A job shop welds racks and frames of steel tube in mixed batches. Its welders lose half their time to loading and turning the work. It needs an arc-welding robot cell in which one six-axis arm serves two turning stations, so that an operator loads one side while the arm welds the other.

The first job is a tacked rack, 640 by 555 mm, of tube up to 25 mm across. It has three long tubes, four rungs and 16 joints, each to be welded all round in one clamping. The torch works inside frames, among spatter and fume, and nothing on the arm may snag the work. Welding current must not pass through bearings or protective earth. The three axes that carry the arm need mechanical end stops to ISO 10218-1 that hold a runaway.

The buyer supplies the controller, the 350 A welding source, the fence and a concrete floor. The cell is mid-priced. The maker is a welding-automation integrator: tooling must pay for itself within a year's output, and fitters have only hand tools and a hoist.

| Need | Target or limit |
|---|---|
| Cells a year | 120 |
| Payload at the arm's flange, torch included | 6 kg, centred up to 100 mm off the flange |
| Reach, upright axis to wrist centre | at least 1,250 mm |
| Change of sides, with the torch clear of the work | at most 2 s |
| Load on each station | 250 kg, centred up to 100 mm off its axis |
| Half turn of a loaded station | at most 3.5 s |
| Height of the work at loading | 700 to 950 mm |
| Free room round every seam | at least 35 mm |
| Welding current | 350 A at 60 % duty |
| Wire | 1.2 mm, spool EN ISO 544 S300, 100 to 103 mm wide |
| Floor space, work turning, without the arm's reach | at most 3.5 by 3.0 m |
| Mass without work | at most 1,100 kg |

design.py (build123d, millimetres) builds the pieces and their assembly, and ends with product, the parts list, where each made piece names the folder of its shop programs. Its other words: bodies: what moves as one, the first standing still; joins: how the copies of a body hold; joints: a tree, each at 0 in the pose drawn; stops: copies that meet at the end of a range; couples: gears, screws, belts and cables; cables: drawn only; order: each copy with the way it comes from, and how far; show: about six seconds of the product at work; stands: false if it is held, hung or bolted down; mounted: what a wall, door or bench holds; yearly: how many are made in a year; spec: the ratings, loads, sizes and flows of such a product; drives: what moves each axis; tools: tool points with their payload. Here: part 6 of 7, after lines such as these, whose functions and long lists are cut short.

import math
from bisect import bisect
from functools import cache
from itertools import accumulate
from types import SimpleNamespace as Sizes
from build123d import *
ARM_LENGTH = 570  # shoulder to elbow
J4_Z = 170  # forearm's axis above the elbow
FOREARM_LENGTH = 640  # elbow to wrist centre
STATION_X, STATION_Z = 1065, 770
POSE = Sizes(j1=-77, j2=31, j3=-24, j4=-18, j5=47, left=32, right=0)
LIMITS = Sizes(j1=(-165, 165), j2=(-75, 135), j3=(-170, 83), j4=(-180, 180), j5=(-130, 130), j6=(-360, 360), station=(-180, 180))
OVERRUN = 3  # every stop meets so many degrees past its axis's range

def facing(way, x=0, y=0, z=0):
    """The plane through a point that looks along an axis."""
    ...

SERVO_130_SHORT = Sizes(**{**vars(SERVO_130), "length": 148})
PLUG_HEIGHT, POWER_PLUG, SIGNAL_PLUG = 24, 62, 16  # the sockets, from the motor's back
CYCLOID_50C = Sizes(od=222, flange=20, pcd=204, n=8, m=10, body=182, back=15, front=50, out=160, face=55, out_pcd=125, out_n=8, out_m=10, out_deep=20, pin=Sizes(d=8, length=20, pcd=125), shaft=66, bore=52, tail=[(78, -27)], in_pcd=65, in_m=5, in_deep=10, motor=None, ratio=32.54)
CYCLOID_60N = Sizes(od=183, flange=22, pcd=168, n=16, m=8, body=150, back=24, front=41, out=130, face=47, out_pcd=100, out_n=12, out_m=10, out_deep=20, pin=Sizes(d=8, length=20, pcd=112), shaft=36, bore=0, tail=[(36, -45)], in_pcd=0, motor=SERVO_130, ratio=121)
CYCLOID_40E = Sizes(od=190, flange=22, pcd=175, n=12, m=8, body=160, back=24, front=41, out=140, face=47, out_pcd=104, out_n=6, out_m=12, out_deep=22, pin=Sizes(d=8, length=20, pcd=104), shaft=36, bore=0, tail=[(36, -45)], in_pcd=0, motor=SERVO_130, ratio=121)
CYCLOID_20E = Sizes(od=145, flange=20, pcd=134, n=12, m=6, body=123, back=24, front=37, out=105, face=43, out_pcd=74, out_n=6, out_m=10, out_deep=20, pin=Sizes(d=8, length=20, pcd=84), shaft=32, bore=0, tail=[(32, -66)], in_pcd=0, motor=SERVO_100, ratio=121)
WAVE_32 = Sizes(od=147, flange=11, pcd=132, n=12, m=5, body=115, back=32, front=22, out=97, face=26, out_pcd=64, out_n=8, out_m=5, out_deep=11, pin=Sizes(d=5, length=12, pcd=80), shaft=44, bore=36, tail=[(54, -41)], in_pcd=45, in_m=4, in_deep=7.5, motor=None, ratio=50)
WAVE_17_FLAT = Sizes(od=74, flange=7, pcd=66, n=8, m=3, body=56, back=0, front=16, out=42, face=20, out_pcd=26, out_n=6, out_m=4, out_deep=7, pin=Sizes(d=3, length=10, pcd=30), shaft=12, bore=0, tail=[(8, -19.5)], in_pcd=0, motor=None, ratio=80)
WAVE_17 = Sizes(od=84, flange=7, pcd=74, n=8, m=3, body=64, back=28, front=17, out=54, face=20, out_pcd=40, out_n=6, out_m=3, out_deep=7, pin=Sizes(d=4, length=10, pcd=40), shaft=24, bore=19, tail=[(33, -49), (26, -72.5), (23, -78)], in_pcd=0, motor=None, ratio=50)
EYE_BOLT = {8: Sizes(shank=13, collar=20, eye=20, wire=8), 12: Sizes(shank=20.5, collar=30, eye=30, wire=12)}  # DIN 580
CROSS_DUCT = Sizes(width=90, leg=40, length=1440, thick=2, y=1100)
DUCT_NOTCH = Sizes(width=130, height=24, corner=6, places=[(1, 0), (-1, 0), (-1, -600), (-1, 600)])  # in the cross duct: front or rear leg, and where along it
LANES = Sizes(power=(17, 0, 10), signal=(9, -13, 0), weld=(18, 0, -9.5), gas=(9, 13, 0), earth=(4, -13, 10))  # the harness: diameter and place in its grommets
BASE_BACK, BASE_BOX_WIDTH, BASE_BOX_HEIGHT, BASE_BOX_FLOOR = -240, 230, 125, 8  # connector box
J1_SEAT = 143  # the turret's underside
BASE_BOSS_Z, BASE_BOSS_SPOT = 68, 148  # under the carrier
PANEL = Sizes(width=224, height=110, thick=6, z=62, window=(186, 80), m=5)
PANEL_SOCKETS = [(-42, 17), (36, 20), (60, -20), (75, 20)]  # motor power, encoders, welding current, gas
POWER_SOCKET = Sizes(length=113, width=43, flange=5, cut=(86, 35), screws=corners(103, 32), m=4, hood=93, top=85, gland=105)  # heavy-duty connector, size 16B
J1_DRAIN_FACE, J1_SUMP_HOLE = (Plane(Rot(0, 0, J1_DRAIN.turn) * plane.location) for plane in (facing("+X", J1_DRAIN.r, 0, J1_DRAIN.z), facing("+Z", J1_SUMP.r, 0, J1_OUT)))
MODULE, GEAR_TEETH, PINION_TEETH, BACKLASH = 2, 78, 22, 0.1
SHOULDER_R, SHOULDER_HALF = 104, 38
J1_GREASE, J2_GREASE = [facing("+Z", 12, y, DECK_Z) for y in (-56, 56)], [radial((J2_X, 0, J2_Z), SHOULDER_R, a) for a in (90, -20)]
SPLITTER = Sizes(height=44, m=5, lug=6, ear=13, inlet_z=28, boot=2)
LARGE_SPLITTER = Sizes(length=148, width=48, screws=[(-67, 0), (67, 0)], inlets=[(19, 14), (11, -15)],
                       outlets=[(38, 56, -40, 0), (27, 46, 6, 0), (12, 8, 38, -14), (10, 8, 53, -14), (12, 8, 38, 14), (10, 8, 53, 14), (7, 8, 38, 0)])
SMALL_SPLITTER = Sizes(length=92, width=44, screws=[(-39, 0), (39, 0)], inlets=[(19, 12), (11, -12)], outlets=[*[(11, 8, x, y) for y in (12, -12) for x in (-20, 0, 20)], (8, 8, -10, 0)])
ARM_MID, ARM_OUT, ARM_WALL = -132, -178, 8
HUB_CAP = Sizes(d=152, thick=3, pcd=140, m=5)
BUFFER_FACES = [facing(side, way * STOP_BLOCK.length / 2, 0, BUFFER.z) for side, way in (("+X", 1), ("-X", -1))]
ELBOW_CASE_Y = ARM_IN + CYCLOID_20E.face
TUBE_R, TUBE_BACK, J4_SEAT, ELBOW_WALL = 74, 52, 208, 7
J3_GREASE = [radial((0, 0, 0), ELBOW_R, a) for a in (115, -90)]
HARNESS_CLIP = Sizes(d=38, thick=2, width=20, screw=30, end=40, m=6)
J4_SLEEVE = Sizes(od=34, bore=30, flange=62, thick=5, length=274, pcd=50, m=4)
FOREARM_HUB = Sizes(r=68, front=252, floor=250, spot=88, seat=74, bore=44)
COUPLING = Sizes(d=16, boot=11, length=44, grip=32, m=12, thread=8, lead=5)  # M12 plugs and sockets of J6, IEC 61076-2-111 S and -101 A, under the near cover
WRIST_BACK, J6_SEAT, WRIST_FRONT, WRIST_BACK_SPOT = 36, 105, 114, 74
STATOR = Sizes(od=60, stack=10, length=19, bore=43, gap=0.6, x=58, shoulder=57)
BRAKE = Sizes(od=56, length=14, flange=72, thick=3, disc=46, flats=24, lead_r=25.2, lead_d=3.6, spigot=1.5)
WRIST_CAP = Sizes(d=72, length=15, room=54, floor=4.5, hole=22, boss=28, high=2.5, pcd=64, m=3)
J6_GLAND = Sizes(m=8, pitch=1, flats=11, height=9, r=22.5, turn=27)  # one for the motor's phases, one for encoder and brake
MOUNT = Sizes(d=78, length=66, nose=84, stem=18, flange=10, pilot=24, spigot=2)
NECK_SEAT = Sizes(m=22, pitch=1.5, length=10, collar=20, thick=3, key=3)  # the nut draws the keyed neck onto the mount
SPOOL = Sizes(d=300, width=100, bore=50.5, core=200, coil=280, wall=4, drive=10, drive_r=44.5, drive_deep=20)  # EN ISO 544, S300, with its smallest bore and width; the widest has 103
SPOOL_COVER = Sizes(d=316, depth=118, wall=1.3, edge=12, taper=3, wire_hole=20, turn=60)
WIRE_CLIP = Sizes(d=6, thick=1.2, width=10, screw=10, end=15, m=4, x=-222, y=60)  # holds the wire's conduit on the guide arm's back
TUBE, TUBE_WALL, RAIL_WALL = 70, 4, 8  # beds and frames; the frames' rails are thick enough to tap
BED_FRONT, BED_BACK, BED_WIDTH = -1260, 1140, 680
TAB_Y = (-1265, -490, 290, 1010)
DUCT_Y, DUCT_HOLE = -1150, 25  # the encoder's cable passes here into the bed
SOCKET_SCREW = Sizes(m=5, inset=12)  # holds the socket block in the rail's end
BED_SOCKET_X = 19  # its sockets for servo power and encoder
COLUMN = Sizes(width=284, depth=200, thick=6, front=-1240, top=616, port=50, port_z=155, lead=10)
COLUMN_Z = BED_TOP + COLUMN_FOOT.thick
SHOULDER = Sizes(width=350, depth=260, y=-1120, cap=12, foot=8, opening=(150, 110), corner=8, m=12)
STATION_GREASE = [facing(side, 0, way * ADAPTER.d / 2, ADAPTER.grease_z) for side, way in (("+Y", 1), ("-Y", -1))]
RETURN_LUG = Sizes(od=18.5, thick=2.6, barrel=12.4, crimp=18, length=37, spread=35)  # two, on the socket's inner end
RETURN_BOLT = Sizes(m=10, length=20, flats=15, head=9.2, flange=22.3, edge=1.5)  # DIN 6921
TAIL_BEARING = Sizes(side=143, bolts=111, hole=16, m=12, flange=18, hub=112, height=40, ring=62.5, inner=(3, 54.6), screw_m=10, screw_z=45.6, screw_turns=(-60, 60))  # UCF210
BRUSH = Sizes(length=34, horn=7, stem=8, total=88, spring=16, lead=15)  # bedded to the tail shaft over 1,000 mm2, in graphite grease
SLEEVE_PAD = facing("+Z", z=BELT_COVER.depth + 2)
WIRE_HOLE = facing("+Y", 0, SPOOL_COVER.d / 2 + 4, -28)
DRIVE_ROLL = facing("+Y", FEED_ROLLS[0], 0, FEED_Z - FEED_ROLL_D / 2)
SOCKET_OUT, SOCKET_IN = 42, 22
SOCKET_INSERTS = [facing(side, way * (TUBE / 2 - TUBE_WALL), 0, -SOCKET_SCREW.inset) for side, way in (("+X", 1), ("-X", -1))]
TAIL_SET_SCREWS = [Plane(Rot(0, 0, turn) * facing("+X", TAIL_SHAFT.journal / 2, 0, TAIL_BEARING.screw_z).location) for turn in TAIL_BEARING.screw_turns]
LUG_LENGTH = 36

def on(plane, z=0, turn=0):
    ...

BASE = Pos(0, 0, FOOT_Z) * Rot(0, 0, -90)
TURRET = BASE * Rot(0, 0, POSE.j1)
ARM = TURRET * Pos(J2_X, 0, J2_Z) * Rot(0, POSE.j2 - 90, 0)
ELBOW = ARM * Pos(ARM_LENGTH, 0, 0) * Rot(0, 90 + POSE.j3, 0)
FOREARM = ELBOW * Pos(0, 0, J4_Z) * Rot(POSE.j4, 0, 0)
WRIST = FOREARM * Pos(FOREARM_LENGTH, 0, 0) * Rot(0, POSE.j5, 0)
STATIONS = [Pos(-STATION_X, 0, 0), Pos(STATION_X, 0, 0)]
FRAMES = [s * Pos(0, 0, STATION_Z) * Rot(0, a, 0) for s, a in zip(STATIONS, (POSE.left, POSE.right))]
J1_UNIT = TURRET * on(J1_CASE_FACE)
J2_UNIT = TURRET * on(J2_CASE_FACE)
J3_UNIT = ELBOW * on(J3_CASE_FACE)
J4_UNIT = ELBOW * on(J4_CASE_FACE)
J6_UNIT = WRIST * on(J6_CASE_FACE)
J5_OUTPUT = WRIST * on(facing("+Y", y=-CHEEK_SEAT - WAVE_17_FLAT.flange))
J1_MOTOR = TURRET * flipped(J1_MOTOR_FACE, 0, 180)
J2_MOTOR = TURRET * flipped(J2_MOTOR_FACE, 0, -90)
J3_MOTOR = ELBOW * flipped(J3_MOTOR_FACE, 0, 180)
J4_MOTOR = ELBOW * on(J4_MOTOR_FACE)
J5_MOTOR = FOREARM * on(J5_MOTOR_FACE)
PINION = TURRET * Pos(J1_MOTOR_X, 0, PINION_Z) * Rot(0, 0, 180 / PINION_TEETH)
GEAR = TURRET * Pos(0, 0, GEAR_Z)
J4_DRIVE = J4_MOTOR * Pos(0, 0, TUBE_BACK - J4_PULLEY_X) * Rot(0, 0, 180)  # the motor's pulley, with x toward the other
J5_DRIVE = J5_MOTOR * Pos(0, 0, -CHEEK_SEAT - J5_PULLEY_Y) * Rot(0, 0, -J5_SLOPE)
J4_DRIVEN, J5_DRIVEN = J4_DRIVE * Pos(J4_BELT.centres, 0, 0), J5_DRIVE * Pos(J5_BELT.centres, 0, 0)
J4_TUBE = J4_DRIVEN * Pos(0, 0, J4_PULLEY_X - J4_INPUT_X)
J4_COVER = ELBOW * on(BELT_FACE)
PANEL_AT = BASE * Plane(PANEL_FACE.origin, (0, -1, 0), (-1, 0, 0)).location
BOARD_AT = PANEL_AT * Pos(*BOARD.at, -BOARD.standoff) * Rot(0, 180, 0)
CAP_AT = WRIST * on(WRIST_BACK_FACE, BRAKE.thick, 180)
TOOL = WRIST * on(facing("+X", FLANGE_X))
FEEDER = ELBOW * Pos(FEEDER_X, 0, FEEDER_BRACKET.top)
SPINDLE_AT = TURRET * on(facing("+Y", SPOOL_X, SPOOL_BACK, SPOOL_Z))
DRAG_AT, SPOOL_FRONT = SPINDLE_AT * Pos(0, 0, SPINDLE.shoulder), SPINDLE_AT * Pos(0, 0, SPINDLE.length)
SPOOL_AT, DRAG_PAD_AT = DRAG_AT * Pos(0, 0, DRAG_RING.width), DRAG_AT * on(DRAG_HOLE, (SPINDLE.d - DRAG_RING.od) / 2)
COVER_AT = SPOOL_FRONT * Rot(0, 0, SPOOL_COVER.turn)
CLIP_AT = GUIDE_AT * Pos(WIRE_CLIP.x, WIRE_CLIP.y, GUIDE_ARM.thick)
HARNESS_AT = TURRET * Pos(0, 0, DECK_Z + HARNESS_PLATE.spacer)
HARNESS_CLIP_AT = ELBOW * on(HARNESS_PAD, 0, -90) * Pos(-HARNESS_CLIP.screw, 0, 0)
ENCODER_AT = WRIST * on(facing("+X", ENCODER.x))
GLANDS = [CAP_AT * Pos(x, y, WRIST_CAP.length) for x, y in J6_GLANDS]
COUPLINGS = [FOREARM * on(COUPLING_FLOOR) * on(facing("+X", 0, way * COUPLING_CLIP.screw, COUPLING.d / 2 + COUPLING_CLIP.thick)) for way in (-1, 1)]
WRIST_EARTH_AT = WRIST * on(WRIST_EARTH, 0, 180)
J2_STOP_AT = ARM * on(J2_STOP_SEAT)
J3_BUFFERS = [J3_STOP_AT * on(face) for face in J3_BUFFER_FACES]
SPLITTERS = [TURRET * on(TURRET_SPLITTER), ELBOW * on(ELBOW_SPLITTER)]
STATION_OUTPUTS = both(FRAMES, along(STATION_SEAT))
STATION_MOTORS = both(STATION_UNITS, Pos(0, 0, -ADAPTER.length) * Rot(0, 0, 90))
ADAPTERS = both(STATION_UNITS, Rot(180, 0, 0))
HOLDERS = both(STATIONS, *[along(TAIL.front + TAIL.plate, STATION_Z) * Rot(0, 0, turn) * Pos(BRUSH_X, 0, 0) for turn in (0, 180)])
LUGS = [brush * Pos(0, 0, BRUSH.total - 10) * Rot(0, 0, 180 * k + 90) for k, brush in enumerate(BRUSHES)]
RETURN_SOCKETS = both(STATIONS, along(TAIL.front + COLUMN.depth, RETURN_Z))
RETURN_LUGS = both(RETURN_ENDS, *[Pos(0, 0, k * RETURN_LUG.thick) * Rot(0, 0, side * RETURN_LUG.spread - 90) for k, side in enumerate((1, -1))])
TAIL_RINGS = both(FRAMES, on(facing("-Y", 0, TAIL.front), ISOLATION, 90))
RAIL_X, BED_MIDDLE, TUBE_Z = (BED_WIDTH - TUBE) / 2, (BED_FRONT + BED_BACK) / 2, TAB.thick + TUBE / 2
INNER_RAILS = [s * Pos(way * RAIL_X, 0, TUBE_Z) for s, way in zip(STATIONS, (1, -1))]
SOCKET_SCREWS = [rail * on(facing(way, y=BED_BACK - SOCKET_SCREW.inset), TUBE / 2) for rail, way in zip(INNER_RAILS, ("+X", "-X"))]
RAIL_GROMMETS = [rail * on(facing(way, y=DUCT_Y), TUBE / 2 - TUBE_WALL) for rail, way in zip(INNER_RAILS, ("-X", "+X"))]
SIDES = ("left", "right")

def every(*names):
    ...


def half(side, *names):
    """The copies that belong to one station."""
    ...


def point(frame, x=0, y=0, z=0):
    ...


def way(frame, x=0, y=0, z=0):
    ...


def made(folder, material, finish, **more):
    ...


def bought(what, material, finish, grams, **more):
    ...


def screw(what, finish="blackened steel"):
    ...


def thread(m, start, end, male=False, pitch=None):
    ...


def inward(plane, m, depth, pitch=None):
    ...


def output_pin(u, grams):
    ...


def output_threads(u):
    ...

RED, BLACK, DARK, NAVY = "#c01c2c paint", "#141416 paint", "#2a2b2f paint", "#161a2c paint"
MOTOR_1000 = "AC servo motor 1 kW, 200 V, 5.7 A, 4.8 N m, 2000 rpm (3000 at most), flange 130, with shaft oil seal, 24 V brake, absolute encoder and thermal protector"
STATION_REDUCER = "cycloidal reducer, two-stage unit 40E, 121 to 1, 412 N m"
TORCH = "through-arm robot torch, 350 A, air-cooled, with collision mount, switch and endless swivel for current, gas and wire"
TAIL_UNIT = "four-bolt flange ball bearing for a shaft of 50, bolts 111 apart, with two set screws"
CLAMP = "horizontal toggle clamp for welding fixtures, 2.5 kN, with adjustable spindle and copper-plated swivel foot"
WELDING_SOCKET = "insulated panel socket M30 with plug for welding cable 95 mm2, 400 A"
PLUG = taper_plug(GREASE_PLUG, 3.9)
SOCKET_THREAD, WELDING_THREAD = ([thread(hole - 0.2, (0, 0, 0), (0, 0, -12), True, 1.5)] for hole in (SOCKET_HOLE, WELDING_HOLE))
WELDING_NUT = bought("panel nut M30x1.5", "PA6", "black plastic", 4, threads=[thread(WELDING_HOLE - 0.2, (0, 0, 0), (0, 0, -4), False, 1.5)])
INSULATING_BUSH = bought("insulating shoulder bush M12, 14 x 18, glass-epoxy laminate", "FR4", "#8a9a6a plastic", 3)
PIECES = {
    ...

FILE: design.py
    "Wrist cap screw": screw("ISO4762 M3x25"),
    "Tool flange": made("tool_flange", "steel C45", "blackened steel"),
    "J6 output screw": screw("ISO4762 M3x12"),
    "Insulator": made("insulator", "phenolic laminate", "black plastic"),
    "Torch pin": bought("ground ceramic pin 5 e8 x 16", "zirconia", "white plastic", 2),
    "Torch mount": bought(TORCH, "aluminium", "aluminium", 800, threads=[thread(NECK_SEAT.m, (0, 0, MOUNT.nose + NECK_SEAT.length), (0, 0, MOUNT.nose), True, NECK_SEAT.pitch)]),
    "Torch swivel": bought(TORCH, "brass in PA6", "black plastic", 250),
    "Torch nut": bought(TORCH, "brass", "nickel", 80, threads=[thread(NECK_SEAT.m, (0, 0, NECK_SEAT.pitch), (0, 0, NECK_SEAT.length + NECK_SEAT.thick), False, NECK_SEAT.pitch)]),
    "Torch neck": bought(TORCH, "copper", "blackened steel", 330),
    "Torch bush": bought("insulating shoulder bush M5, 7 x 10", "PPS-GF40", "black plastic", 0.4),
    "Torch screw": screw("ISO4762 M5x25"),
    "Bed rail": made("bed_rail", "mild steel S235", BLACK),
    "Bed tie": made("bed_tie", "mild steel S235", BLACK),
    "Foot tab": made("foot_tab", "mild steel S235", DARK),
    "Bed anchor": bought("floor anchor M12 with nut and washer", "steel", "zinc steel", 70),
    "Tread plate": bought("tread plate 4 mm, lozenge pattern, cut to 2182 x 674 and notched", "mild steel S235", "#34363c paint", 45000),
    "Column foot": made("column_foot", "mild steel S235", RED),
    "Tail pad": made("tail_pad", "mild steel S235", BLACK),
    "Bed socket": bought("socket block for square tube 70, with brass inserts: keyed sockets for servo power, 400 V 20 A, and encoder", "PA6", "black plastic", 250, threads=[inward(plane, SOCKET_SCREW.m, 10) for plane in SOCKET_INSERTS]),
    "Bed socket screw": screw("ISO4762 M5x12"),
    "Column shell": made("column_shell", "mild steel S235", RED),
    "Column back": made("column_back", "mild steel S235", RED),
    "Column cap": made("column_cap", "mild steel S235", RED),
    "Rail grommet": bought("rubber grommet 25 x 14 x 4", "rubber", "black rubber", 3),
    "Column grommet": bought("split rubber grommet 50 x 10 x 6", "rubber", "black rubber", 20),
    "Head foot": made("head_foot", "mild steel S235", RED),
    "Head wall": made("head_wall", "mild steel S235", RED),
    "Gusset": made("gusset", "mild steel S235", RED),
    "Head bolt": screw("ISO4017 M12x20", "zinc steel"),
    "Eye bolt": bought("eye bolt DIN580 M12, 340 kg, steel C15E, zinc-plated", "forged steel C15E", "zinc steel", 163, threads=[thread(SHOULDER.m, (0, 0, 0), (0, 0, -EYE_BOLT[SHOULDER.m].shank), True)]),
    "Hood": made("hood", "mild steel S235", RED),
    "Hood side": made("hood_side", "mild steel S235", RED),
    "Hood screw": screw("ISO4762 M6x12"),
    "Lid screw": screw("ISO4762 M6x12"),
    "Station reducer case": bought(STATION_REDUCER, "alloy steel", "blackened steel", 3600),
    "Station reducer output": bought(STATION_REDUCER, "alloy steel", "bright steel", 5000, threads=output_threads(CYCLOID_40E)),
    "Station dowel": output_pin(CYCLOID_40E, 6.5),
    "Station reducer input": bought(STATION_REDUCER, "alloy steel", "bright steel", 600),
    "Station reducer seal": bought(STATION_REDUCER, "rubber NBR", "black rubber", 2),
    "Motor adapter": made("motor_adapter", "aluminium 6061-T6", "aluminium"),
    "Station grease plug": PLUG,
    "Station case screw": screw("ISO4762 M8x75"),
    "Station motor": bought(MOTOR_1000, "aluminium", "black paint", 4700),
    "Station motor rotor": bought(MOTOR_1000, "steel", "bright steel", 1400),
    "Station motor seal": bought(MOTOR_1000, "rubber NBR", "black rubber", 1),
    "Station motor screw": screw("ISO4762 M8x25"),
    "Brush holder": made("brush_holder", "phenolic laminate", "black plastic"),
    "Brush holder washer": screw("ISO7089 M6", "zinc steel"),
    "Brush holder screw": screw("ISO4762 M6x25"),
    "Brush": made("brush", "copper", "copper"),
    "Brush spring": made("brush_spring", "spring steel", "bright steel"),
    "Cable lug": bought("crimp lug 50 mm2 for pin 8", "copper", "black plastic", 30),
    "Tail foot": made("tail_foot", "mild steel S235", BLACK),
    "Tail shell": made("tail_shell", "mild steel S235", RED),
    "Tail front": made("tail_front", "mild steel S235", RED),
    "Tail lid": made("tail_lid", "mild steel S235", RED),
    "Tail cover": made("tail_cover", "mild steel S235", RED),
    "Tail cover screw": screw("ISO4762 M5x10"),
    "Return plate": made("return_plate", "mild steel S235", RED),
    "Return plate screw": screw("ISO4762 M5x12"),
    "Return socket": bought(WELDING_SOCKET + ", with M10 terminal", "brass in PA6", "black plastic", 180, threads=[*WELDING_THREAD, inward(facing("-Z", z=-SOCKET_IN), RETURN_BOLT.m, RETURN_BOLT.length)]),
    "Return socket nut": WELDING_NUT,
    "Return lug": bought("bare ring terminal 50 mm2, M10", "copper, tinned", "tin", 16.5),
    "Return bolt": bought("hex flange bolt M10 x 20, class 8.8, zinc plated, DIN 6921", "steel, class 8.8", "zinc steel", 27.6, threads=[thread(RETURN_BOLT.m, (0, 0, 0), (0, 0, -RETURN_BOLT.length), True)]),
    "Tail insulator": made("tail_insulator", "phenolic laminate", "black plastic"),
    "Tail bolt": screw("ISO4017 M12x25", "zinc steel"),
    "Tail bearing": bought(TAIL_UNIT, "cast iron", "#1c2a22 paint", 2100),
    "Tail bearing ring": bought(TAIL_UNIT, "bearing steel 100Cr6", "bright steel", 350, threads=[inward(plane.offset(6.25), TAIL_BEARING.screw_m, 6.25) for plane in TAIL_SET_SCREWS]),
    "Tail set screw": screw("ISO4026 M10x10"),
    "Tail bearing bush": INSULATING_BUSH,
    "Tail bearing washer": screw("ISO7089 M12", "zinc steel"),
    "Tail bearing bolt": screw("ISO4017 M12x40", "zinc steel"),
    "Drive disc": made("drive_disc", "steel C45", "bright steel"),
    "Disc screw": screw("ISO4762 M12x30"),
    "Disc insulator": made("disc_insulator", "phenolic laminate", "black plastic"),
    "End plate": made("end_plate", "mild steel S235", BLACK),
    "End plate bush": INSULATING_BUSH,
    "End plate washer": screw("ISO7089 M12", "zinc steel"),
    "End plate screw": screw("ISO4762 M12x45"),
    "Frame side": made("frame_side", "mild steel S235", BLACK),
    "Frame end": made("frame_end", "mild steel S235", BLACK),
    "Frame rail": made("frame_rail", "mild steel S235", BLACK),
    "Tail shaft": made("tail_shaft", "structural steel S355", "bright steel"),
    "Tail shaft screw": screw("ISO4762 M8x20"),
    "Rail ear": made("rail_ear", "mild steel S235", "blackened steel"),
    "Rail ear screw": screw("ISO4762 M8x16"),
    "Fixture plate": made("fixture_plate", "mild steel S235", "blackened steel"),
    "Fixture screw": screw("ISO4762 M8x20"),
    "Locator": made("locator", "steel C45", "bright steel"),
    "Locator screw": screw("ISO4762 M6x35"),
    "End stop": screw("ISO2338 10x50", "bright steel"),
    "Toggle clamp": bought(CLAMP, "steel", "zinc steel", 480),
    "Clamp grip": bought(CLAMP, "PVC", "#c8283c plastic", 25),
    "Clamp pad": bought(CLAMP, "steel", "copper", 10),
    "Clamp screw": screw("ISO4762 M6x12"),
    "Workpiece": bought("workpiece: tacked rack of steel tube 25 x 2", "steel", "steel", 4500, prop=True),
}

BODIES = {
    "cell": every("Floor plate"),
    "turret": every("Turret", "J1 stop pin", "J1 reducer case", "J1 reducer seal", "J1 case screw", "J1 motor", "J1 motor seal", "J1 motor screw", "J1 shaft seal", "Turret grease plug", "Harness spacer", "Harness plate",
        "Harness plate screw", "Harness grommet", "J2 reducer case", "J2 reducer seal", "J2 stop ring", "J2 case screw", "J2 motor", "J2 motor seal", "J2 motor screw", "J2 power plug", "J2 signal plug", "Turret splitter", "Turret splitter screw",
        "Spool bracket", "Spool ledge", "Ledge peg", "Spool bracket screw", "Spindle", "Spindle screw", "Spindle pin", "Spool cushion", "Spool cover", "Guide arm", "Wire clip", "Wire clip washer", "Wire clip screw", "Spool screw"),
    "J1 input": every("J1 reducer input", "Centre gear", "Centre gear screw"),
    "J1 rotor": every("Pinion", "Pinion set screw", "J1 motor rotor"),
    "lower arm": every("J2 reducer output", "Lower arm", "J2 output washer", "J2 output screw", "J3 output washer", "J3 output screw", "Hub cap", "Hub cap screw", "Hub grommet", "Arm boss plug", "J3 reducer output",
        "J2 dowel", "J3 dowel", "J2 stop block", "J2 stop screw", "J2 buffer", "Arm earth lug", "Arm earth screw"),
    "J2 rotor": every("J2 reducer input", "J2 motor rotor"),
    "spool": every("Spool", "Wire coil", "Drag ring", "Drive pin", "Drag pad", "Drag spring", "Drag screw"),
    "elbow": every("Elbow", "J3 reducer case", "J3 reducer seal", "J3 case screw", "J3 motor", "J3 motor seal", "J3 motor screw", "Elbow grease plug", "J4 reducer case", "J4 case screw", "J4 bearing outer ring",
        "J4 motor plate", "J4 plate screw", "J4 motor", "J4 motor screw", "J4 belt", "Belt cover", "Belt cover screw", "J4 sleeve", "J4 sleeve screw", "Feeder bracket", "Feeder bracket screw",
        "Elbow splitter", "Elbow splitter screw", "Feeder", "Feeder motor", "Feeder motor screw", "Feeder knob", "Feeder screw", "J3 stop ring", "J3 buffer", "Harness clip", "Harness clip screw", "Lifting plug"),
    "J3 rotor": every("J3 reducer input", "J3 motor rotor"),
    "forearm": every("J4 reducer output", "J4 dowel", "Forearm", "Sleeve bush", "J4 output screw", "J5 reducer case", "J5 case screw", "J5 motor plate", "J5 plate screw", "J5 motor", "J5 motor screw", "J5 belt",
        "J5 bearing outer ring", "Far cover", "Near cover", "Far cover screw", "Near cover screw", "J6 power plug", "J6 power socket", "J6 signal plug", "J6 signal socket", "J6 clip", "J6 clip washer", "J6 clip screw"),
    "J4 input": every("J4 reducer input", "Drive tube", "J4 spacer", "Drive tube screw", "J4 bearing inner ring", "J4 input pulley", "J4 input pulley screw"),
    "J4 rotor": every("J4 motor rotor", "J4 motor pulley", "J4 motor pulley screw"),
    "feed roll": every("Feed roll"),
    "wrist": every("J5 reducer output", "J5 bearing inner ring", "Wrist", "J5 output screw", "Trunnion", "J5 spacer", "Trunnion bush", "Trunnion screw", "J6 reducer case", "J6 case screw", "J6 stator", "J6 brake",
        "J6 encoder reader", "J6 reader screw", "Wrist cap", "Wrist cap screw", "J5 dowel", "J6 seal", "J6 gland", "Stem bush", "Stator liner", "Wrist earth lug", "Wrist earth screw"),
    "J5 input": every("J5 reducer input", "J5 input pulley", "J5 input pulley screw"),
    "J5 rotor": every("J5 motor rotor", "J5 motor pulley", "J5 motor pulley screw"),
    "tool": every("J6 reducer output", "J6 dowel", "Tool flange", "J6 output screw", "Torch pin", "Insulator", "Torch mount", "Torch nut", "Torch neck", "Torch bush", "Torch screw"),
    "swivel": every("Torch swivel"),
    "J6 rotor": every("J6 reducer input", "J6 rotor", "J6 brake disc", "J6 encoder ring", "J6 encoder set screw"),
    **{f"{side} frame": half(k, "Station reducer output", "Tail bearing ring", "Tail set screw", "Drive disc", "Disc screw", "End plate", "End plate screw", "Frame side", "Frame end", "Frame rail", "Tail shaft", "Fixture plate",
        "Station dowel", "Disc insulator", "End plate bush", "End plate washer", "Tail shaft screw", "Rail ear", "Rail ear screw",
        "Fixture screw", "Locator", "Locator screw", "End stop", "Toggle clamp", "Clamp grip", "Clamp pad", "Clamp screw", "Workpiece") for k, side in enumerate(SIDES)},
    **{f"{side} rotor": half(k, "Station reducer input", "Station motor rotor") for k, side in enumerate(SIDES)},
}

X, Y, Z = (1, 0, 0), (0, 1, 0), (0, 0, 1)
WORLD = Location()


def hinge(name, on_body, moves, frame, axis, limits=None, pose=0, **more):
    return {"name": name, "type": "hinge", "on": on_body, "moves": moves, "at": point(frame), "axis": way(frame, *axis), **({"range": [a - pose for a in limits]} if limits else {}), **more}


def rotor(name, on_body, frame):
    return hinge(name, on_body, name, frame, Z)


JOINTS = [
    hinge("J1", "cell", "turret", TURRET * Pos(0, 0, J1_SEAT), Z, LIMITS.j1, POSE.j1),
    hinge("J2", "turret", "lower arm", ARM * Pos(0, -SHOULDER_HALF, 0), Y, LIMITS.j2, POSE.j2, after={"J1": -POSE.j1}),  # it has its whole range between the stations
    hinge("J3", "lower arm", "elbow", ELBOW * Pos(0, ELBOW_CASE_Y, 0), Y, LIMITS.j3, POSE.j3),
    hinge("J4", "elbow", "forearm", FOREARM * Pos(J4_SEAT, 0, 0), X, LIMITS.j4, POSE.j4),
    hinge("J5", "forearm", "wrist", WRIST, Y, LIMITS.j5, POSE.j5),
    hinge("J6", "wrist", "tool", J6_UNIT, Z, LIMITS.j6),
    rotor("J1 input", "turret", J1_UNIT), rotor("J1 rotor", "turret", J1_MOTOR), rotor("J2 rotor", "turret", J2_MOTOR), rotor("J3 rotor", "elbow", J3_MOTOR),
    rotor("J4 input", "elbow", J4_TUBE), rotor("J4 rotor", "elbow", J4_MOTOR), rotor("J5 input", "forearm", J5_DRIVEN), rotor("J5 rotor", "forearm", J5_MOTOR), rotor("J6 rotor", "wrist", J6_UNIT),
    rotor("feed roll", "elbow", FEEDER * on(DRIVE_ROLL)),
    rotor("swivel", "tool", J6_UNIT),  # free; the torch cable holds it back
    hinge("spool", "turret", "spool", SPOOL_AT, Z, holds_by=["Drag pad-1", "Spindle-1"]),
    *[hinge(f"{side} station", "cell", f"{side} frame", STATION_OUTPUTS[k], Z, LIMITS.station, getattr(POSE, side)) for k, side in enumerate(SIDES)],
    *[rotor(f"{side} rotor", "cell", STATION_MOTORS[k]) for k, side in enumerate(SIDES)],
]

STOPS = [{"joint": joint, "at": limit + side * OVERRUN - getattr(POSE, joint.lower()), "between": [soft, hard]}
         for joint, buffers, hard in (("J1", 2 * every("J1 stop pin"), "J1 stop-1"), ("J2", every("J2 buffer"), "J2 stop ring-1"), ("J3", every("J3 buffer"), "Lower arm-1"))
         for side, limit, soft in zip((-1, 1), getattr(LIMITS, joint.lower()), buffers)]


def reduced(follows, drive, name, ratio, k=1):
    return {"follows": follows, "drive": drive, "ratio": ratio, "between": [f"{name} reducer input-{k}", f"{name} reducer output-{k}"], "unit": True}


def belted(name):
    return {"follows": f"{name} rotor", "drive": f"{name} input", "between": [f"{name} motor pulley-1", f"{name} input pulley-1"], "belt": f"{name} belt-1"}


COUPLES = [
    reduced("J1 input", "J1", "J1", CYCLOID_50C.ratio),
    {"follows": "J1 rotor", "drive": "J1 input", "ratio": -GEAR_TEETH / PINION_TEETH, "between": ["Pinion-1", "Centre gear-1"]},
    reduced("J2 rotor", "J2", "J2", -CYCLOID_60N.ratio), reduced("J3 rotor", "J3", "J3", CYCLOID_20E.ratio),
    reduced("J4 input", "J4", "J4", WAVE_32.ratio), belted("J4"), reduced("J5 input", "J5", "J5", WAVE_17_FLAT.ratio), belted("J5"), reduced("J6 rotor", "J6", "J6", -WAVE_17.ratio),
    *[reduced(f"{side} rotor", f"{side} station", "Station", CYCLOID_40E.ratio, k + 1) for k, side in enumerate(SIDES)],
]


def drive(joint, motor, rated, peak, speed, k=1):
    return {"joint": joint, "by": [f"{motor} motor-{k}", f"{motor} motor rotor-{k}"], "rated": rated, "peak": peak, "speed": speed, "brake": True}


# Motor torque times ratio at 80 % (cycloidal) or 70 % (strain wave), or the reducer's own rating if that is less; J6 is set a little lower still. J4's sealed hollow unit takes 0.85 N m to turn idle, and gives 85 % of the rest.
DRIVES = [
    drive("J1", "J1", 440, 1200, 175), drive("J2", "J2", 465, 1200, 175), drive("J3", "J3", 167, 412, 185), drive("J4", "J4", 50, 150, 330), drive("J5", "J5", 17.9, 43, 360),
    {"joint": "J6", "by": ["J6 stator-1", "J6 rotor-1"], "rated": 14, "peak": 34, "speed": 600, "brake": True},
    {"joint": "feed roll", "by": ["Feeder-1", "Feed roll-1"], "rated": 3, "peak": 6, "speed": 1100, "brake": False},
    *[drive(f"{side} station", "Station", 412, 1030, 70, k + 1) for k, side in enumerate(SIDES)],
]


def joined(how, firsts, seconds):
    return [[a, b, how] for a in firsts for b in seconds]


def station_joins(k):
    of = lambda *names: half(k, *names)
    rails, tabs, ends, plates = of("Bed rail"), of("Foot tab"), of("Frame end"), of("End plate")
    seams = [("Bed tie", "Bed rail"), ("Tread plate", "Bed rail"), ("Column shell", "Column foot"), ("Column back", "Column foot"), ("Column back", "Column shell"), ("Column cap", "Column shell"), ("Column cap", "Column back"),
             ("Head wall", "Head foot"), ("Gusset", "Head foot"), ("Gusset", "Head wall"), ("Hood side", "Hood"), ("Tail shell", "Tail foot"), ("Tail front", "Tail foot"), ("Tail front", "Tail shell"), ("Tail lid", "Tail shell"),
             ("Tail lid", "Tail front"), ("Frame side", "Frame end"), ("Frame rail", "Frame side")]
    return [*[j for a, b in seams for j in joined("weld", of(a), of(b))], *joined("weld", tabs[:len(TAB_Y)], rails[1:]), *joined("weld", tabs[len(TAB_Y):], rails[:1]), *joined("weld", of("Tail pad"), of("Bed tie")[-2:]),
            *[[a, b, "weld"] for a, b in zip(plates, ends)], *joined("weld", of("Column foot"), of("Bed tie")[:2]), *joined("weld", of("Tread plate"), of("Bed tie")[:4]),
            *[[a, b, "crimp"] for a, b in zip(of("Cable lug"), of("Brush"))], *joined("press", of("Station dowel"), of("Station reducer output")), *joined("press", of("End stop"), of("Fixture plate")[1:2])]

JOINS = [
    *joined("weld", ["Pedestal tube-1"], ["Floor plate-1", "Pedestal top-1"]),
    *joined("press", every("Foot dowel", "Foot diamond pin"), ["Pedestal top-1"]), ["Spindle pin-1", "Spindle-1", "press"], ["J1 shaft seal-1", "Turret-1", "press"],  # m6 pins in reamed holes, and the seal's rubber coat, drawn without their oversize
    ["J4 bearing inner ring-1", "Drive tube-1", "press"], ["J5 bearing inner ring-1", "Trunnion-1", "press"],  # k5, each between a shoulder and a spacer
    ["J4 bearing outer ring-1", "Elbow-1", "press"], ["J5 bearing outer ring-1", "Forearm-1", "press"],  # a push fit, H7: they float, as the reducers' own bearings locate the shafts
    ["Duct grommet-1", "Rear duct-1", "press"], ["Harness grommet-1", "Harness plate-1", "press"], *[[a, b, "press"] for a, b in zip(every("Hub grommet"), every("Hub cap"))],
    *[[f"J{k} dowel-1", f"J{k} reducer output-1", "press"] for k in range(1, 7)], ["J6 seal-1", "Wrist cap-1", "press"],
    ["Spool ledge-1", "Spool bracket-1", "weld"], ["Ledge peg-1", "Spool ledge-1", "press"], ["Drive pin-1", "Drag ring-1", "press"],
    ["J6 clip-1", "J6 power socket-1", "clamp"], ["J6 clip-2", "J6 signal socket-1", "clamp"],
    ["J6 stator-1", "Wrist-1", "glue"], ["J6 rotor-1", "J6 reducer input-1", "glue"], ["J1 liner-1", "J1 sleeve-1", "glue"], ["Torch pin-1", "Tool flange-1", "glue"],
    *station_joins(0), *station_joins(1),
]


# ---------------------------------------------------------------- order of assembly
def put(what, frame=None, side="+Z", travel=60):
    """Copies, a piece's name or a group, brought in from that side of a frame."""
    names = what if isinstance(what, list) else [what] if what[0] == "@" else every(what)
    return {"put": names, **({"from": way(frame, *facing(side).z_dir), "travel": travel} if frame else {})}


def singly(names, frames, travel=15):
    return [put([name], frame, travel=travel) for name, frame in zip(names, frames)]


def group(name, steps, frame, side="+Z", travel=60):
    return [{"group": name, "steps": steps}, put("@" + name, frame, side, travel)]


def unit(name, *parts, k=1):
    return [f"{name} {part}-{k}".replace(" -", "-") for part in parts]


def cycloid(name, k=1):
    return unit(f"{name} reducer", "case", "output", "input", "seal", k=k)


def wave(name):
    return unit(f"{name} reducer", "case", "output", "input")


def servo(name, k=1):
    return unit(f"{name} motor", "", "rotor", "seal", k=k)


def belt_drive(name, motor, small, large, travel):
    """The motor is fitted with its plate and pulley, then the belt is laid on and tightened."""
    return [put(f"{name} input pulley", large, travel=30), put(f"{name} input pulley screw", large, "+X", 8),
            *group(f"{name} drive", [put(unit(f"{name} motor", "", "rotor")), put(f"{name} motor plate", motor), put(f"{name} motor screw", motor, "-Z", 20), put(f"{name} motor pulley", motor, travel=30), put(f"{name} motor pulley screw", small, "+X", 8)], motor, travel=travel),
            {"put": [f"{name} belt-1"], "in_place": "wound"}, put(f"{name} plate screw", motor, travel=20)]  # the endless belt is slipped over its pulleys


TURRET_STEPS = [
    put("Turret"), put("J1 shaft seal", TURRET, travel=20),
    *group("J1 gearing", [put(cycloid("J1")), put("Centre gear", GEAR, travel=20), put("Centre gear screw", GEAR, travel=25)], J1_UNIT), put("J1 case screw", J1_UNIT, travel=45),
    put("J1 dowel", J1_UNIT, travel=15), put("J1 stop pin", J1_UNIT, travel=20),
    *group("J1 drive", [put(servo("J1")), put("Pinion", J1_MOTOR), put("Pinion set screw", PINION, "-X", 12)], TURRET, travel=70), put("J1 motor screw", TURRET, travel=35),
    *singly(every("Turret grease plug"), [TURRET * on(plane) for plane in J1_GREASE + J2_GREASE]),
    put(cycloid("J2"), J2_UNIT), put("J2 stop ring", J2_UNIT, travel=30), put("J2 case screw", J2_UNIT, travel=55), put("J2 dowel", J2_UNIT, travel=15), put(servo("J2"), J2_MOTOR, "-Z", 70), put("J2 motor screw", J2_MOTOR, "-Z", 35),
    put(every("J2 power plug", "J2 signal plug"), TURRET, travel=20),
]
PANEL_STEPS = [put("Connector plate"), put(every("Power socket", "Signal socket", "Welding socket", "Gas socket"), PANEL_AT, travel=30), put("Power socket screw", PANEL_AT, travel=100),
               put(every("Socket nut", "Welding socket nut"), PANEL_AT, "-Z", 30), put("Standoff", PANEL_AT, "-Z", 10), put("Battery board", BOARD_AT, travel=10), put("Board screw", BOARD_AT, travel=10)]
ELBOW_STEPS = [
    put("Elbow"), put(cycloid("J3"), J3_UNIT, travel=80), put("J3 stop ring", J3_UNIT, travel=30), put("J3 case screw", J3_UNIT, travel=55), put("J3 dowel", J3_UNIT, travel=15),
    put(servo("J3"), J3_MOTOR, "-Z"), put("J3 motor screw", J3_MOTOR, "-Z", 35), *singly(every("Elbow grease plug"), [ELBOW * on(plane) for plane in J3_GREASE]),
    put("Harness clip", HARNESS_CLIP_AT), put("Harness clip screw", HARNESS_CLIP_AT), *singly(every("J3 buffer"), J3_BUFFERS), put("Lifting plug", ELBOW, travel=15),
    *group("J4 gearing", [put(wave("J4")), put("Drive tube", J4_TUBE, travel=20), put("Drive tube screw", J4_TUBE, travel=160)], J4_UNIT, travel=200), put("J4 case screw", J4_UNIT, travel=30), put("J4 dowel", J4_UNIT, travel=10),
    put(unit("J4 bearing", "outer ring", "inner ring"), J4_COVER, travel=45), put("J4 spacer", J4_COVER, travel=35),
    *belt_drive("J4", J4_MOTOR, J4_DRIVE, J4_DRIVEN, 170), put("Belt cover", J4_COVER), put("Belt cover screw", J4_COVER, travel=30),
    *group("fork", [put("Forearm"), put("Sleeve bush", J4_UNIT, "-Z", 25)], J4_UNIT, travel=20), put("J4 output screw", J4_UNIT, travel=40), put("J4 sleeve", J4_COVER, travel=282), put("J4 sleeve screw", J4_COVER, travel=20),
]
WRIST_STEPS = [
    put("Wrist"), put("Stator liner", J6_UNIT, travel=70), put("J6 stator", J6_UNIT, travel=70), *group("J6 gearing", [put(wave("J6")), put("J6 rotor", J6_UNIT, "-Z", 50)], J6_UNIT, travel=95), put("J6 case screw", J6_UNIT, travel=20),
    put(unit("J6 brake", "", "disc"), CAP_AT, travel=95), put("J6 encoder ring", CAP_AT, travel=75), put("J6 encoder set screw", ENCODER_AT, "+Y", 10),
    *group("J6 cap", [put("Wrist cap"), put("Stem bush", CAP_AT, travel=15), put("J6 seal", CAP_AT, travel=10), put("J6 gland", CAP_AT, travel=10), put("J6 encoder reader", CAP_AT, "-Z", 20), put("J6 reader screw", CAP_AT, "-Z", 20)], CAP_AT, travel=80), put("Wrist cap screw", CAP_AT, travel=30),
    put("Wrist earth lug", WRIST_EARTH_AT, travel=10), put("Wrist earth screw", WRIST_EARTH_AT, travel=15), put("J6 dowel", TOOL, travel=10), put("Tool flange", TOOL, travel=20), put("J6 output screw", TOOL, travel=20), put("Torch pin", TOOL, travel=10),
]
FORK_STEPS = [
    *group("wrist", WRIST_STEPS, WRIST, "+X", 120), *group("J5 gearing", [put(wave("J5")), put("J5 dowel", J5_OUTPUT, travel=10)], FOREARM, "-Y", 40), put("J5 case screw", FOREARM, "-Y", 25),
    {"put": every("J5 output screw"), "path": [[15 * v for v in way(WRIST, 0, 1)], [130 * v for v in way(WRIST, -1)]]},  # set in between the ears, and driven through the trunnion's seat
    *group("trunnion", [put("Trunnion"), put(unit("J5 bearing", "outer ring", "inner ring"), FOREARM, "-Y", 25), put("J5 spacer", FOREARM, "-Y", 15)], FOREARM, "+Y", 35),
    put("Trunnion screw", FOREARM, "+Y", 35), put("Trunnion bush", FOREARM, "+Y", 30),
    *[step for name, n, at in zip(("J6 power", "J6 signal"), (1, 2), COUPLINGS) for step in group(f"{name} coupling", [put(f"{name} socket"), put([f"J6 clip-{n}"], at, "-Z", 50), put(f"{name} plug", at, travel=15)], FOREARM, "+Y", 25)],
    put("J6 clip washer", FOREARM, "+Y", 25), put("J6 clip screw", FOREARM, "+Y", 30),
    *belt_drive("J5", J5_MOTOR, J5_DRIVE, J5_DRIVEN, 130), put("Far cover", FOREARM, "-Y", 25), put("Far cover screw", FOREARM, "-Y", 30), put("Near cover", FOREARM, "+Y", 25), put("Near cover screw", FOREARM, "+Y", 30),
]
DRESS_STEPS = [
    put("Insulator", TOOL, travel=10), put(every("Torch mount", "Torch swivel", "Torch nut", "Torch neck"), TOOL, travel=135), put("Torch bush", TOOL, travel=85), put("Torch screw", TOOL, travel=85),
    *group("feeder", [put("Feeder bracket"), put("Elbow splitter", SPLITTERS[1], travel=20), put("Elbow splitter screw", SPLITTERS[1]), put(every("Feeder", "Feeder motor", "Feeder knob", "Feed roll"), FEEDER, travel=20), put("Feeder motor screw", FEEDER, "+Y", 25), put("Feeder screw", FEEDER, travel=15)], ELBOW, "-X", 30),
    put("Feeder bracket screw", ELBOW, "-X", 25), put("Turret splitter", TURRET, travel=20), put("Turret splitter screw", TURRET),
    *group("spool carrier", [put("Spool bracket"), put("Spool ledge", TURRET, travel=20), put("Ledge peg", TURRET, travel=15), put("Spindle", SPINDLE_AT, travel=20), put("Spindle screw", SPINDLE_AT, "-Z", 25), put("Spindle pin", SPINDLE_AT, travel=15)], SPINDLE_AT, travel=20), put("Spool bracket screw", SPINDLE_AT, travel=30),
    *group("drag", [put("Drag ring"), put("Drive pin", DRAG_AT, travel=20)], SPINDLE_AT, travel=140), put("Drag pad", DRAG_PAD_AT, travel=45), put("Drag spring", DRAG_PAD_AT, travel=35), put("Drag screw", DRAG_PAD_AT, travel=15),
    put(["Spool-1", "Wire coil-1"], SPINDLE_AT, travel=120), put("Spool cushion", SPINDLE_AT, travel=15), put("Spool cover", SPINDLE_AT, travel=130),
    *group("wire guide", [put("Guide arm"), put("Wire clip", CLIP_AT, travel=10), put("Wire clip washer", CLIP_AT, travel=10), put("Wire clip screw", CLIP_AT, travel=15)], SPINDLE_AT, travel=10), put("Spool screw", SPINDLE_AT, travel=30),
]
ARM_STEPS = [
    put("Base"), put("J1 drain plug", BASE * on(J1_DRAIN_FACE), travel=15), put("J1 stop", BASE, travel=20), put("J1 stop screw", BASE, travel=30), put("J1 face seal", BASE), *group("turret", TURRET_STEPS, BASE), put("J1 output screw", BASE, "-Z", 115),
    *group("sleeve", [put("J1 sleeve"), {"put": ["J1 sleeve seal-1"], "in_place": "opened"}], BASE, "-Z", 235), put("J1 sleeve screw", BASE, "-Z", 85), put("Earth lug", BASE, "-Z", 75), put("Earth screw", BASE, "-Z", 85),
    put("J1 liner", BASE, travel=175), put("Harness spacer", BASE, travel=15), put("Harness plate", BASE, travel=15), put("Harness plate screw", BASE, travel=25), put("Harness grommet", BASE, travel=10),
    *group("panel", PANEL_STEPS, PANEL_AT, travel=40), put("Connector plate screw", PANEL_AT, travel=15),
    *group("lower arm", [put("Lower arm"), *group("J2 stop", [put("J2 stop block"), *singly(every("J2 buffer"), [J2_STOP_AT * on(face) for face in BUFFER_FACES], 20)], ARM, "+Y", 20), put("J2 stop screw", ARM, "+Y", 70),
                         put("Arm earth lug", ARM, "-Y", 80), put("Arm earth screw", ARM, "-Y", 90)], ARM, "-Y", 50),
    put("J2 output washer", ARM, "-Y", 80), put("J2 output screw", ARM, "-Y", 120), put("Arm boss plug", ARM, "+Y", 10), *group("upper arm", ELBOW_STEPS + FORK_STEPS, ARM, "+Y", 25),
    put("J3 output washer", ARM, "-Y", 80), put("J3 output screw", ARM, "-Y", 120), put("Hub cap", ARM, "-Y", 10), put("Hub cap screw", ARM, "-Y", 20), put("Hub grommet", ARM, "-Y", 10),
]


def brush_steps(n):
    """A brush goes in through the tail's window with its holder, and onto the shaft's end."""
    at, one = HOLDERS[n], lambda name: [f"{name}-{n + 1}"]
    return [{"group": f"brush {n + 1}", "steps": [put(one("Brush holder")), put(one("Brush spring"), at, "-X", 80), put(one("Brush"), at, "-X", 100), put(one("Cable lug"), at, "+X", 15)]},
            {"put": [f"@brush {n + 1}"], "path": [[0, 70, 0], [65 * v for v in way(at, -1)], [0, 130, 0]]}]


def station_steps(k):
    side, frame, of = SIDES[k], FRAMES[k], lambda *names: half(k, *names)
    hood_screws = of("Hood screw")
    head = [put(of("Head foot")), put(of("Head wall"), WORLD), put(of("Gusset"), WORLD), put(cycloid("Station", k + 1), WORLD, "-Y"),
            *group(f"{side} adapter", [put(of("Motor adapter")), *singly(of("Station grease plug"), [ADAPTERS[k] * on(plane) for plane in STATION_GREASE])], WORLD, "-Y"), put(of("Station case screw"), WORLD, "-Y", 90),
            put(servo("Station", k + 1), WORLD, "-Y", 70), put(of("Station motor screw"), WORLD, "-Y", 35), put(of("Station dowel"), WORLD, "+Y", 15), put(of("Drive disc"), WORLD, "+Y", 20), put(of("Disc screw"), WORLD, "+Y", 50)]
    brushes = [step for n in (2 * k, 2 * k + 1) for step in brush_steps(n)] + [put(of("Brush holder washer"), WORLD, "+Y", 40), put(of("Brush holder screw"), WORLD, "+Y", 65), put(of("Tail cover"), WORLD, "+Y", 10), put(of("Tail cover screw"), WORLD, "+Y", 15)]
    socket = [put(of("Return plate")), put(of("Return socket"), WORLD, "+Y", 35), put(of("Return socket nut"), WORLD, "-Y", 30),
              *[put([one], WORLD, "-Y", 25) for one in of("Return lug", "Return bolt")]]
    weldment = [put(of("Frame rail")), put(of("Frame side"), frame, travel=80), put(of("Frame end"), frame, travel=80), put(of("End plate"), frame, travel=130), put(of("Tail shaft"), frame, "+Y", 20), put(of("Tail shaft screw"), frame, "+Y", 25)]
    tail = [put(of("Tail foot")), put(of("Tail shell"), WORLD), put(of("Tail front"), WORLD, "-Y"), put(of("Tail lid"), WORLD), put(of("Tail insulator"), WORLD, "-Y", 10), put(of("Tail bearing", "Tail bearing ring"), WORLD, "-Y", 20),
            put(of("Tail bearing bush"), WORLD, "-Y", 25), put(of("Tail bearing washer"), WORLD, "-Y", 10), put(of("Tail bearing bolt"), WORLD, "-Y", 45)]
    return [put(of("Foot tab"), WORLD), put(of("Bed rail"), WORLD), put(of("Bed tie"), WORLD, travel=80), put(of("Column foot"), WORLD), put(of("Tread plate"), WORLD), put(of("Tail pad"), WORLD), put(of("Column shell"), WORLD), put(of("Column back"), WORLD, travel=550),
            put(of("Column cap"), WORLD), put(of("Bed anchor"), WORLD), put(of("Column grommet"), WORLD, "-Y", 15), put(of("Rail grommet"), RAIL_GROMMETS[k], travel=15), put(of("Bed socket"), WORLD, "+Y", 35), put(of("Bed socket screw"), SOCKET_SCREWS[k], travel=15),
            *group(f"{side} head", head, WORLD), put(of("Head bolt"), WORLD, travel=30), put(of("Eye bolt"), WORLD, travel=30),
            *group(f"{side} hood", [put(of("Hood")), put(of("Hood side"), WORLD, "-Z", 280)], WORLD, travel=280), put(hood_screws[:2], WORLD, "+X", 20), put(hood_screws[2:], WORLD, "-X", 20), put(of("Lid screw"), WORLD, travel=20),
            put(of("Disc insulator"), WORLD, "+Y", 10), *group(f"{side} turning frame", weldment, WORLD, "+Y", 20), *[put([one], WORLD, "+Y", 50) for one in of("End plate bush", "End plate washer", "End plate screw")],
            *group(f"{side} tailstock", tail, WORLD, "+Y", 135), put(of("Tail bolt"), WORLD, travel=35), *singly(of("Tail set screw"), [TAIL_RINGS[k] * on(plane) for plane in TAIL_SET_SCREWS]), *brushes,
            *group(f"{side} return", socket, WORLD, "+Y", 50), put(of("Return plate screw"), WORLD, "+Y", 15),
            put(of("Rail ear"), frame, travel=15), put(of("Rail ear screw"), frame, travel=20), put(of("Fixture plate"), frame), put(of("Fixture screw"), frame, travel=25), put(of("Locator"), frame), put(of("Locator screw"), frame, travel=45), put(of("End stop"), frame, travel=20), put(of("Workpiece"), frame),
            *[put(list(clamp), frame) for clamp in zip(of("Toggle clamp"), of("Clamp grip"), of("Clamp pad"))], put(of("Clamp screw"), frame, travel=15)]


ORDER = [put("Floor plate"), put("Pedestal tube", WORLD), put("Pedestal top", WORLD), put("Anchor", WORLD), put("Floor eye", WORLD), put(every("Foot dowel", "Foot diamond pin"), WORLD, travel=25),
         *station_steps(0), *station_steps(1), put("Cross duct", WORLD), put("Rear duct", WORLD), put("Duct grommet", WORLD, travel=10),
         *group("arm", ARM_STEPS, WORLD, travel=40), *[put([one], WORLD, travel=45) for one in every("Foot bolt")], *DRESS_STEPS]


# ---------------------------------------------------------------- cables, their ways
def cable(d, finish, *runs):
    """Each run is a body, a frame and points in it; a point may name the way that the cable runs there."""
    marks = [(name, Vector(point(frame, *p[:3])), way(frame, *facing(p[3]).z_dir) if len(p) > 3 else None) for name, frame, *points in runs for p in points]
    ahead = lambda k: ((marks[min(k + 1, len(marks) - 1)][1] - marks[k][1]).normalized() if k < len(marks) - 1 else Vector()) + ((marks[k][1] - marks[k - 1][1]).normalized() if k else Vector())
    return {"d": d, "finish": finish, "through": [[name, [round(v, 2) for v in p], heading or [round(v, 4) for v in ahead(k).normalized()]] for k, (name, p, heading) in enumerate(marks)]}


def inlet(which, k):
    size = (LARGE_SPLITTER, SMALL_SPLITTER)[which]
    return ("turret", "elbow")[which], SPLITTERS[which], (SPLITTER.ear - SPLITTER.boot - size.length / 2, size.inlets[k][1], SPLITTER.inlet_z, "+X")


def outlet(which, k):
    _, height, x, y = (LARGE_SPLITTER, SMALL_SPLITTER)[which].outlets[k]
    return ("turret", "elbow")[which], SPLITTERS[which], (x, y, SPLITTER.height + height, "+Z")


def plug(name, frame, motor, z, heading="-X"):
    return name, frame, (motor.frame / 2 + PLUG_HEIGHT, 0, z - motor.length, heading)


def up_the_base(k, lane, *under):
    """From its clamp at the connector plate, loose up the J1 liner. Nothing grips it before the splitter or the shoulder, so 0.9 m or more share J1's twist: 185 degrees a metre at most."""
    side, high, (_, x, y) = -PANEL_SOCKETS[k][0], PANEL.z + PANEL_SOCKETS[k][1], lane
    turned_x, turned_y, _ = (Rot(0, 0, POSE.j1 / 2) * Pos(x, y, 0)).position
    return [("cell", BASE, (BASE_BACK + SOCKET_IN, side, high, "+X"), *under, (turned_x, turned_y, BASE_BOSS_Z + 6, "+Z")), ("turret", HARNESS_AT, (x, y, 0, "+Z"))]


def up_the_arm(lane):
    """In at the shoulder's hub, out at the elbow's."""
    (d, x, z), mouth = lane, ARM_OUT - HUB_CAP.thick
    bend = max(3 * d + 1, 42 - 0.6 * x)
    turn = [(x + bend * (1 - math.cos(a)), mouth + bend * math.sin(a), z * (1 + a * a / 5)) for a in (0, math.pi / 4, math.pi / 2)]
    back = [(ARM_LENGTH - along_arm, y, high) for along_arm, y, high in turn]
    return [("lower arm", ARM, (*turn[0], "+Y"), turn[1], (*turn[2], "+X"), (ARM_LENGTH / 2, ARM_MID - x, 2 * z + 35, "+X"), (*back[2], "+X"), back[1], (*back[0], "-Y"))]


def round_the_elbow(lane, *loop):
    """It crosses the lower arm's plane ahead of J3, in the one sector that the arm never sweeps, and turns back through the clip."""
    (_, x, y), c = lane, HARNESS_CLIP
    return [("elbow", ELBOW, *loop), ("elbow", HARNESS_CLIP_AT, (y, 0, c.d / 2 + c.thick + x, "-Y"))]


def to_the_fork(y, z, before, after):
    """Beside the torch cable through the J4 sleeve, then into the near cheek's pocket."""
    mouth = TUBE_BACK - SLEEVE_PAD.origin.Z - J4_SLEEVE.thick
    return [("elbow", ELBOW, *before, (mouth + 3, y, J4_Z + z, "+X"), (FOREARM_HUB.floor, y, J4_Z + z, "+X")), ("forearm", FOREARM, *after)]


def coupled(k, end):
    """The lead's end of a J6 socket (-1) or plug (1)."""
    return "forearm", COUPLINGS[k], (0, 0, end * COUPLING.length, "+Z")


def round_the_trunnion(y, end):
    """One loose turn about J5's axis under the near cover, which winds and unwinds with the wrist."""
    return [(FOREARM_LENGTH + x, y, z) for x, z in [*J5_LOOP, end]]


def through_the_trunnion(k, slack):
    """From a J6 plug to its gland; the 460 between them share J5's twist."""
    z = (1, -1)[k]
    return cable(COUPLING.lead, SHEATH, coupled(k, 1), ("forearm", FOREARM, *slack), ("wrist", WRIST, (-2.5, 58, 3 * z, "-Y")), ("wrist", WRIST * Rot(-15 * z, 0, 0), (-7, 33, 16 * z, "-Y")),
                 ("wrist", GLANDS[k], (0, 0, J6_GLAND.height, "-Z"), (0, 0, -WRIST_CAP.floor, "-Z")))


def station_cables(k):
    """Servo power, encoder, the two brushes' leads, and the welding return, which leaves through the cross duct."""
    s, rail, toward = STATIONS[k], INNER_RAILS[k], 1 - 2 * k
    rear, across, r, notch = BED_BACK - 25, "+X" if toward > 0 else "-X", LANES.weld[0] / 2, STATION_X - DUCT_NOTCH.places[-1][1]
    run = lambda frame, *points: ("cell", frame, *[(toward * x, *rest) for x, *rest in points])
    motor = lambda z: plug("cell", STATION_MOTORS[k], SERVO_130_SHORT, z, "+X")
    return [cable(COLUMN.lead, "#e0602c rubber", motor(POWER_PLUG), run(s, (0, -1150, COLUMN.top, "-Z"), (20, -1135, 270), (0, COLUMN.front + 12, COLUMN.port_z, "-Y"), (0, COLUMN.front - 6, COLUMN.port_z, "-Y"), (42, BED_FRONT - 50, 128), (225, BED_FRONT - 78, 48)),
                  run(rail, (0, BED_FRONT + 5, 12, "+Y"), (BED_SOCKET_X, rear, 0, "+Y"))),
            cable(7, SHEATH, motor(SIGNAL_PLUG), run(s, (-20, DUCT_Y - 25, COLUMN.top, "-Z"), (-45, DUCT_Y, 300, "-Z"), (0, DUCT_Y, COLUMN_Z, "-Z"), (50, DUCT_Y, TUBE_Z, across)),
                  run(rail, (-TUBE / 2, DUCT_Y, 0, across), (-5, DUCT_Y + 30, 0, "+Y"), (-BED_SOCKET_X, rear, 0, "+Y"))),
            *[cable(BRUSH.lead, SHEATH, ("cell", lug, (0, LUG_LENGTH, 5, "+Y")), ("cell", RETURN_SOCKETS[k], *[(side * x, y, z) for x, y, z in RETURN_LOOP]), ("cell", end, (RETURN_LUG.length, 0, RETURN_LUG.barrel / 2, "-X")))
              for side, lug, end in zip((1, -1), LUGS[2 * k:], RETURN_LUGS[2 * k:])],
            cable(2 * r, SHEATH, ("cell", RETURN_SOCKETS[k], (0, 0, SOCKET_OUT, "+Z")), run(s, (130, 1280, 205), (370, 1290, 60), (notch - 30, DUCT_BACK + 30, r, "-Y"), (notch + 60, DUCT_BACK - 60, r, across),
                                                                                           (STATION_X - 133, DUCT_BACK - 60, r, across), (STATION_X - 43, DUCT_BACK + 30, r, "+Y"), (STATION_X - 43, LINES_END, r, "+Y")))]


def supply(k, lane, *loop):
    """From the base's plug in a loop down into the rear duct, and out at the back of the cross duct."""
    d, x = lane[0], 16 * k - 24
    return cable(d, SHEATH, ("cell", PANEL_AT, (*PANEL_SOCKETS[k], SOCKET_OUT if k else POWER_SOCKET.gland, "+Z")), ("cell", WORLD, *loop, (x, 470, d / 2, "+Y"), (x, LINES_END, d / 2, "+Y")))


def tangent(frame, z):
    """Where the wire leaves the coil, and where it passes the cover."""
    lean = math.degrees(math.acos(SPOOL.coil / SPOOL_COVER.d))
    return ("turret", frame * Rot(0, 0, -lean), (0, SPOOL.coil / 2, z, "-X")), ("turret", frame * Rot(0, 0, -lean), (-SPOOL_COVER.d / 2 * math.sin(math.radians(lean)), SPOOL.coil / 2, z, "-X"))


SHEATH, EARTH_SHEATH, WIRE, LEAVES, CLIP_HEIGHT = "black rubber", "#a8b820 rubber", 1.2, tangent(COVER_AT, WIRE_HOLE.origin.Z), WIRE_CLIP.d / 2 + WIRE_CLIP.thick
DUCT_BACK, LINES_END = CROSS_DUCT.y + CROSS_DUCT.width / 2, 1300
STATOR_END = WRIST_BACK - BRAKE.thick - STATOR.x + (STATOR.length - STATOR.stack) / 2  # the rear end winding, from the wrist cap
J5_LOOP = [(-60, 30), (0, 32), (23, 23), (32, 0), (23, -23), (0, -32), (-43, -30), (-66, -18), (-66, 7), (-42, 20)]  # x and z from the wrist centre
RETURN_LOOP = [(100, -60, -160), (95, 50, -140), (65, 75, -70)]  # each brush lead hangs past its lug and comes up to it
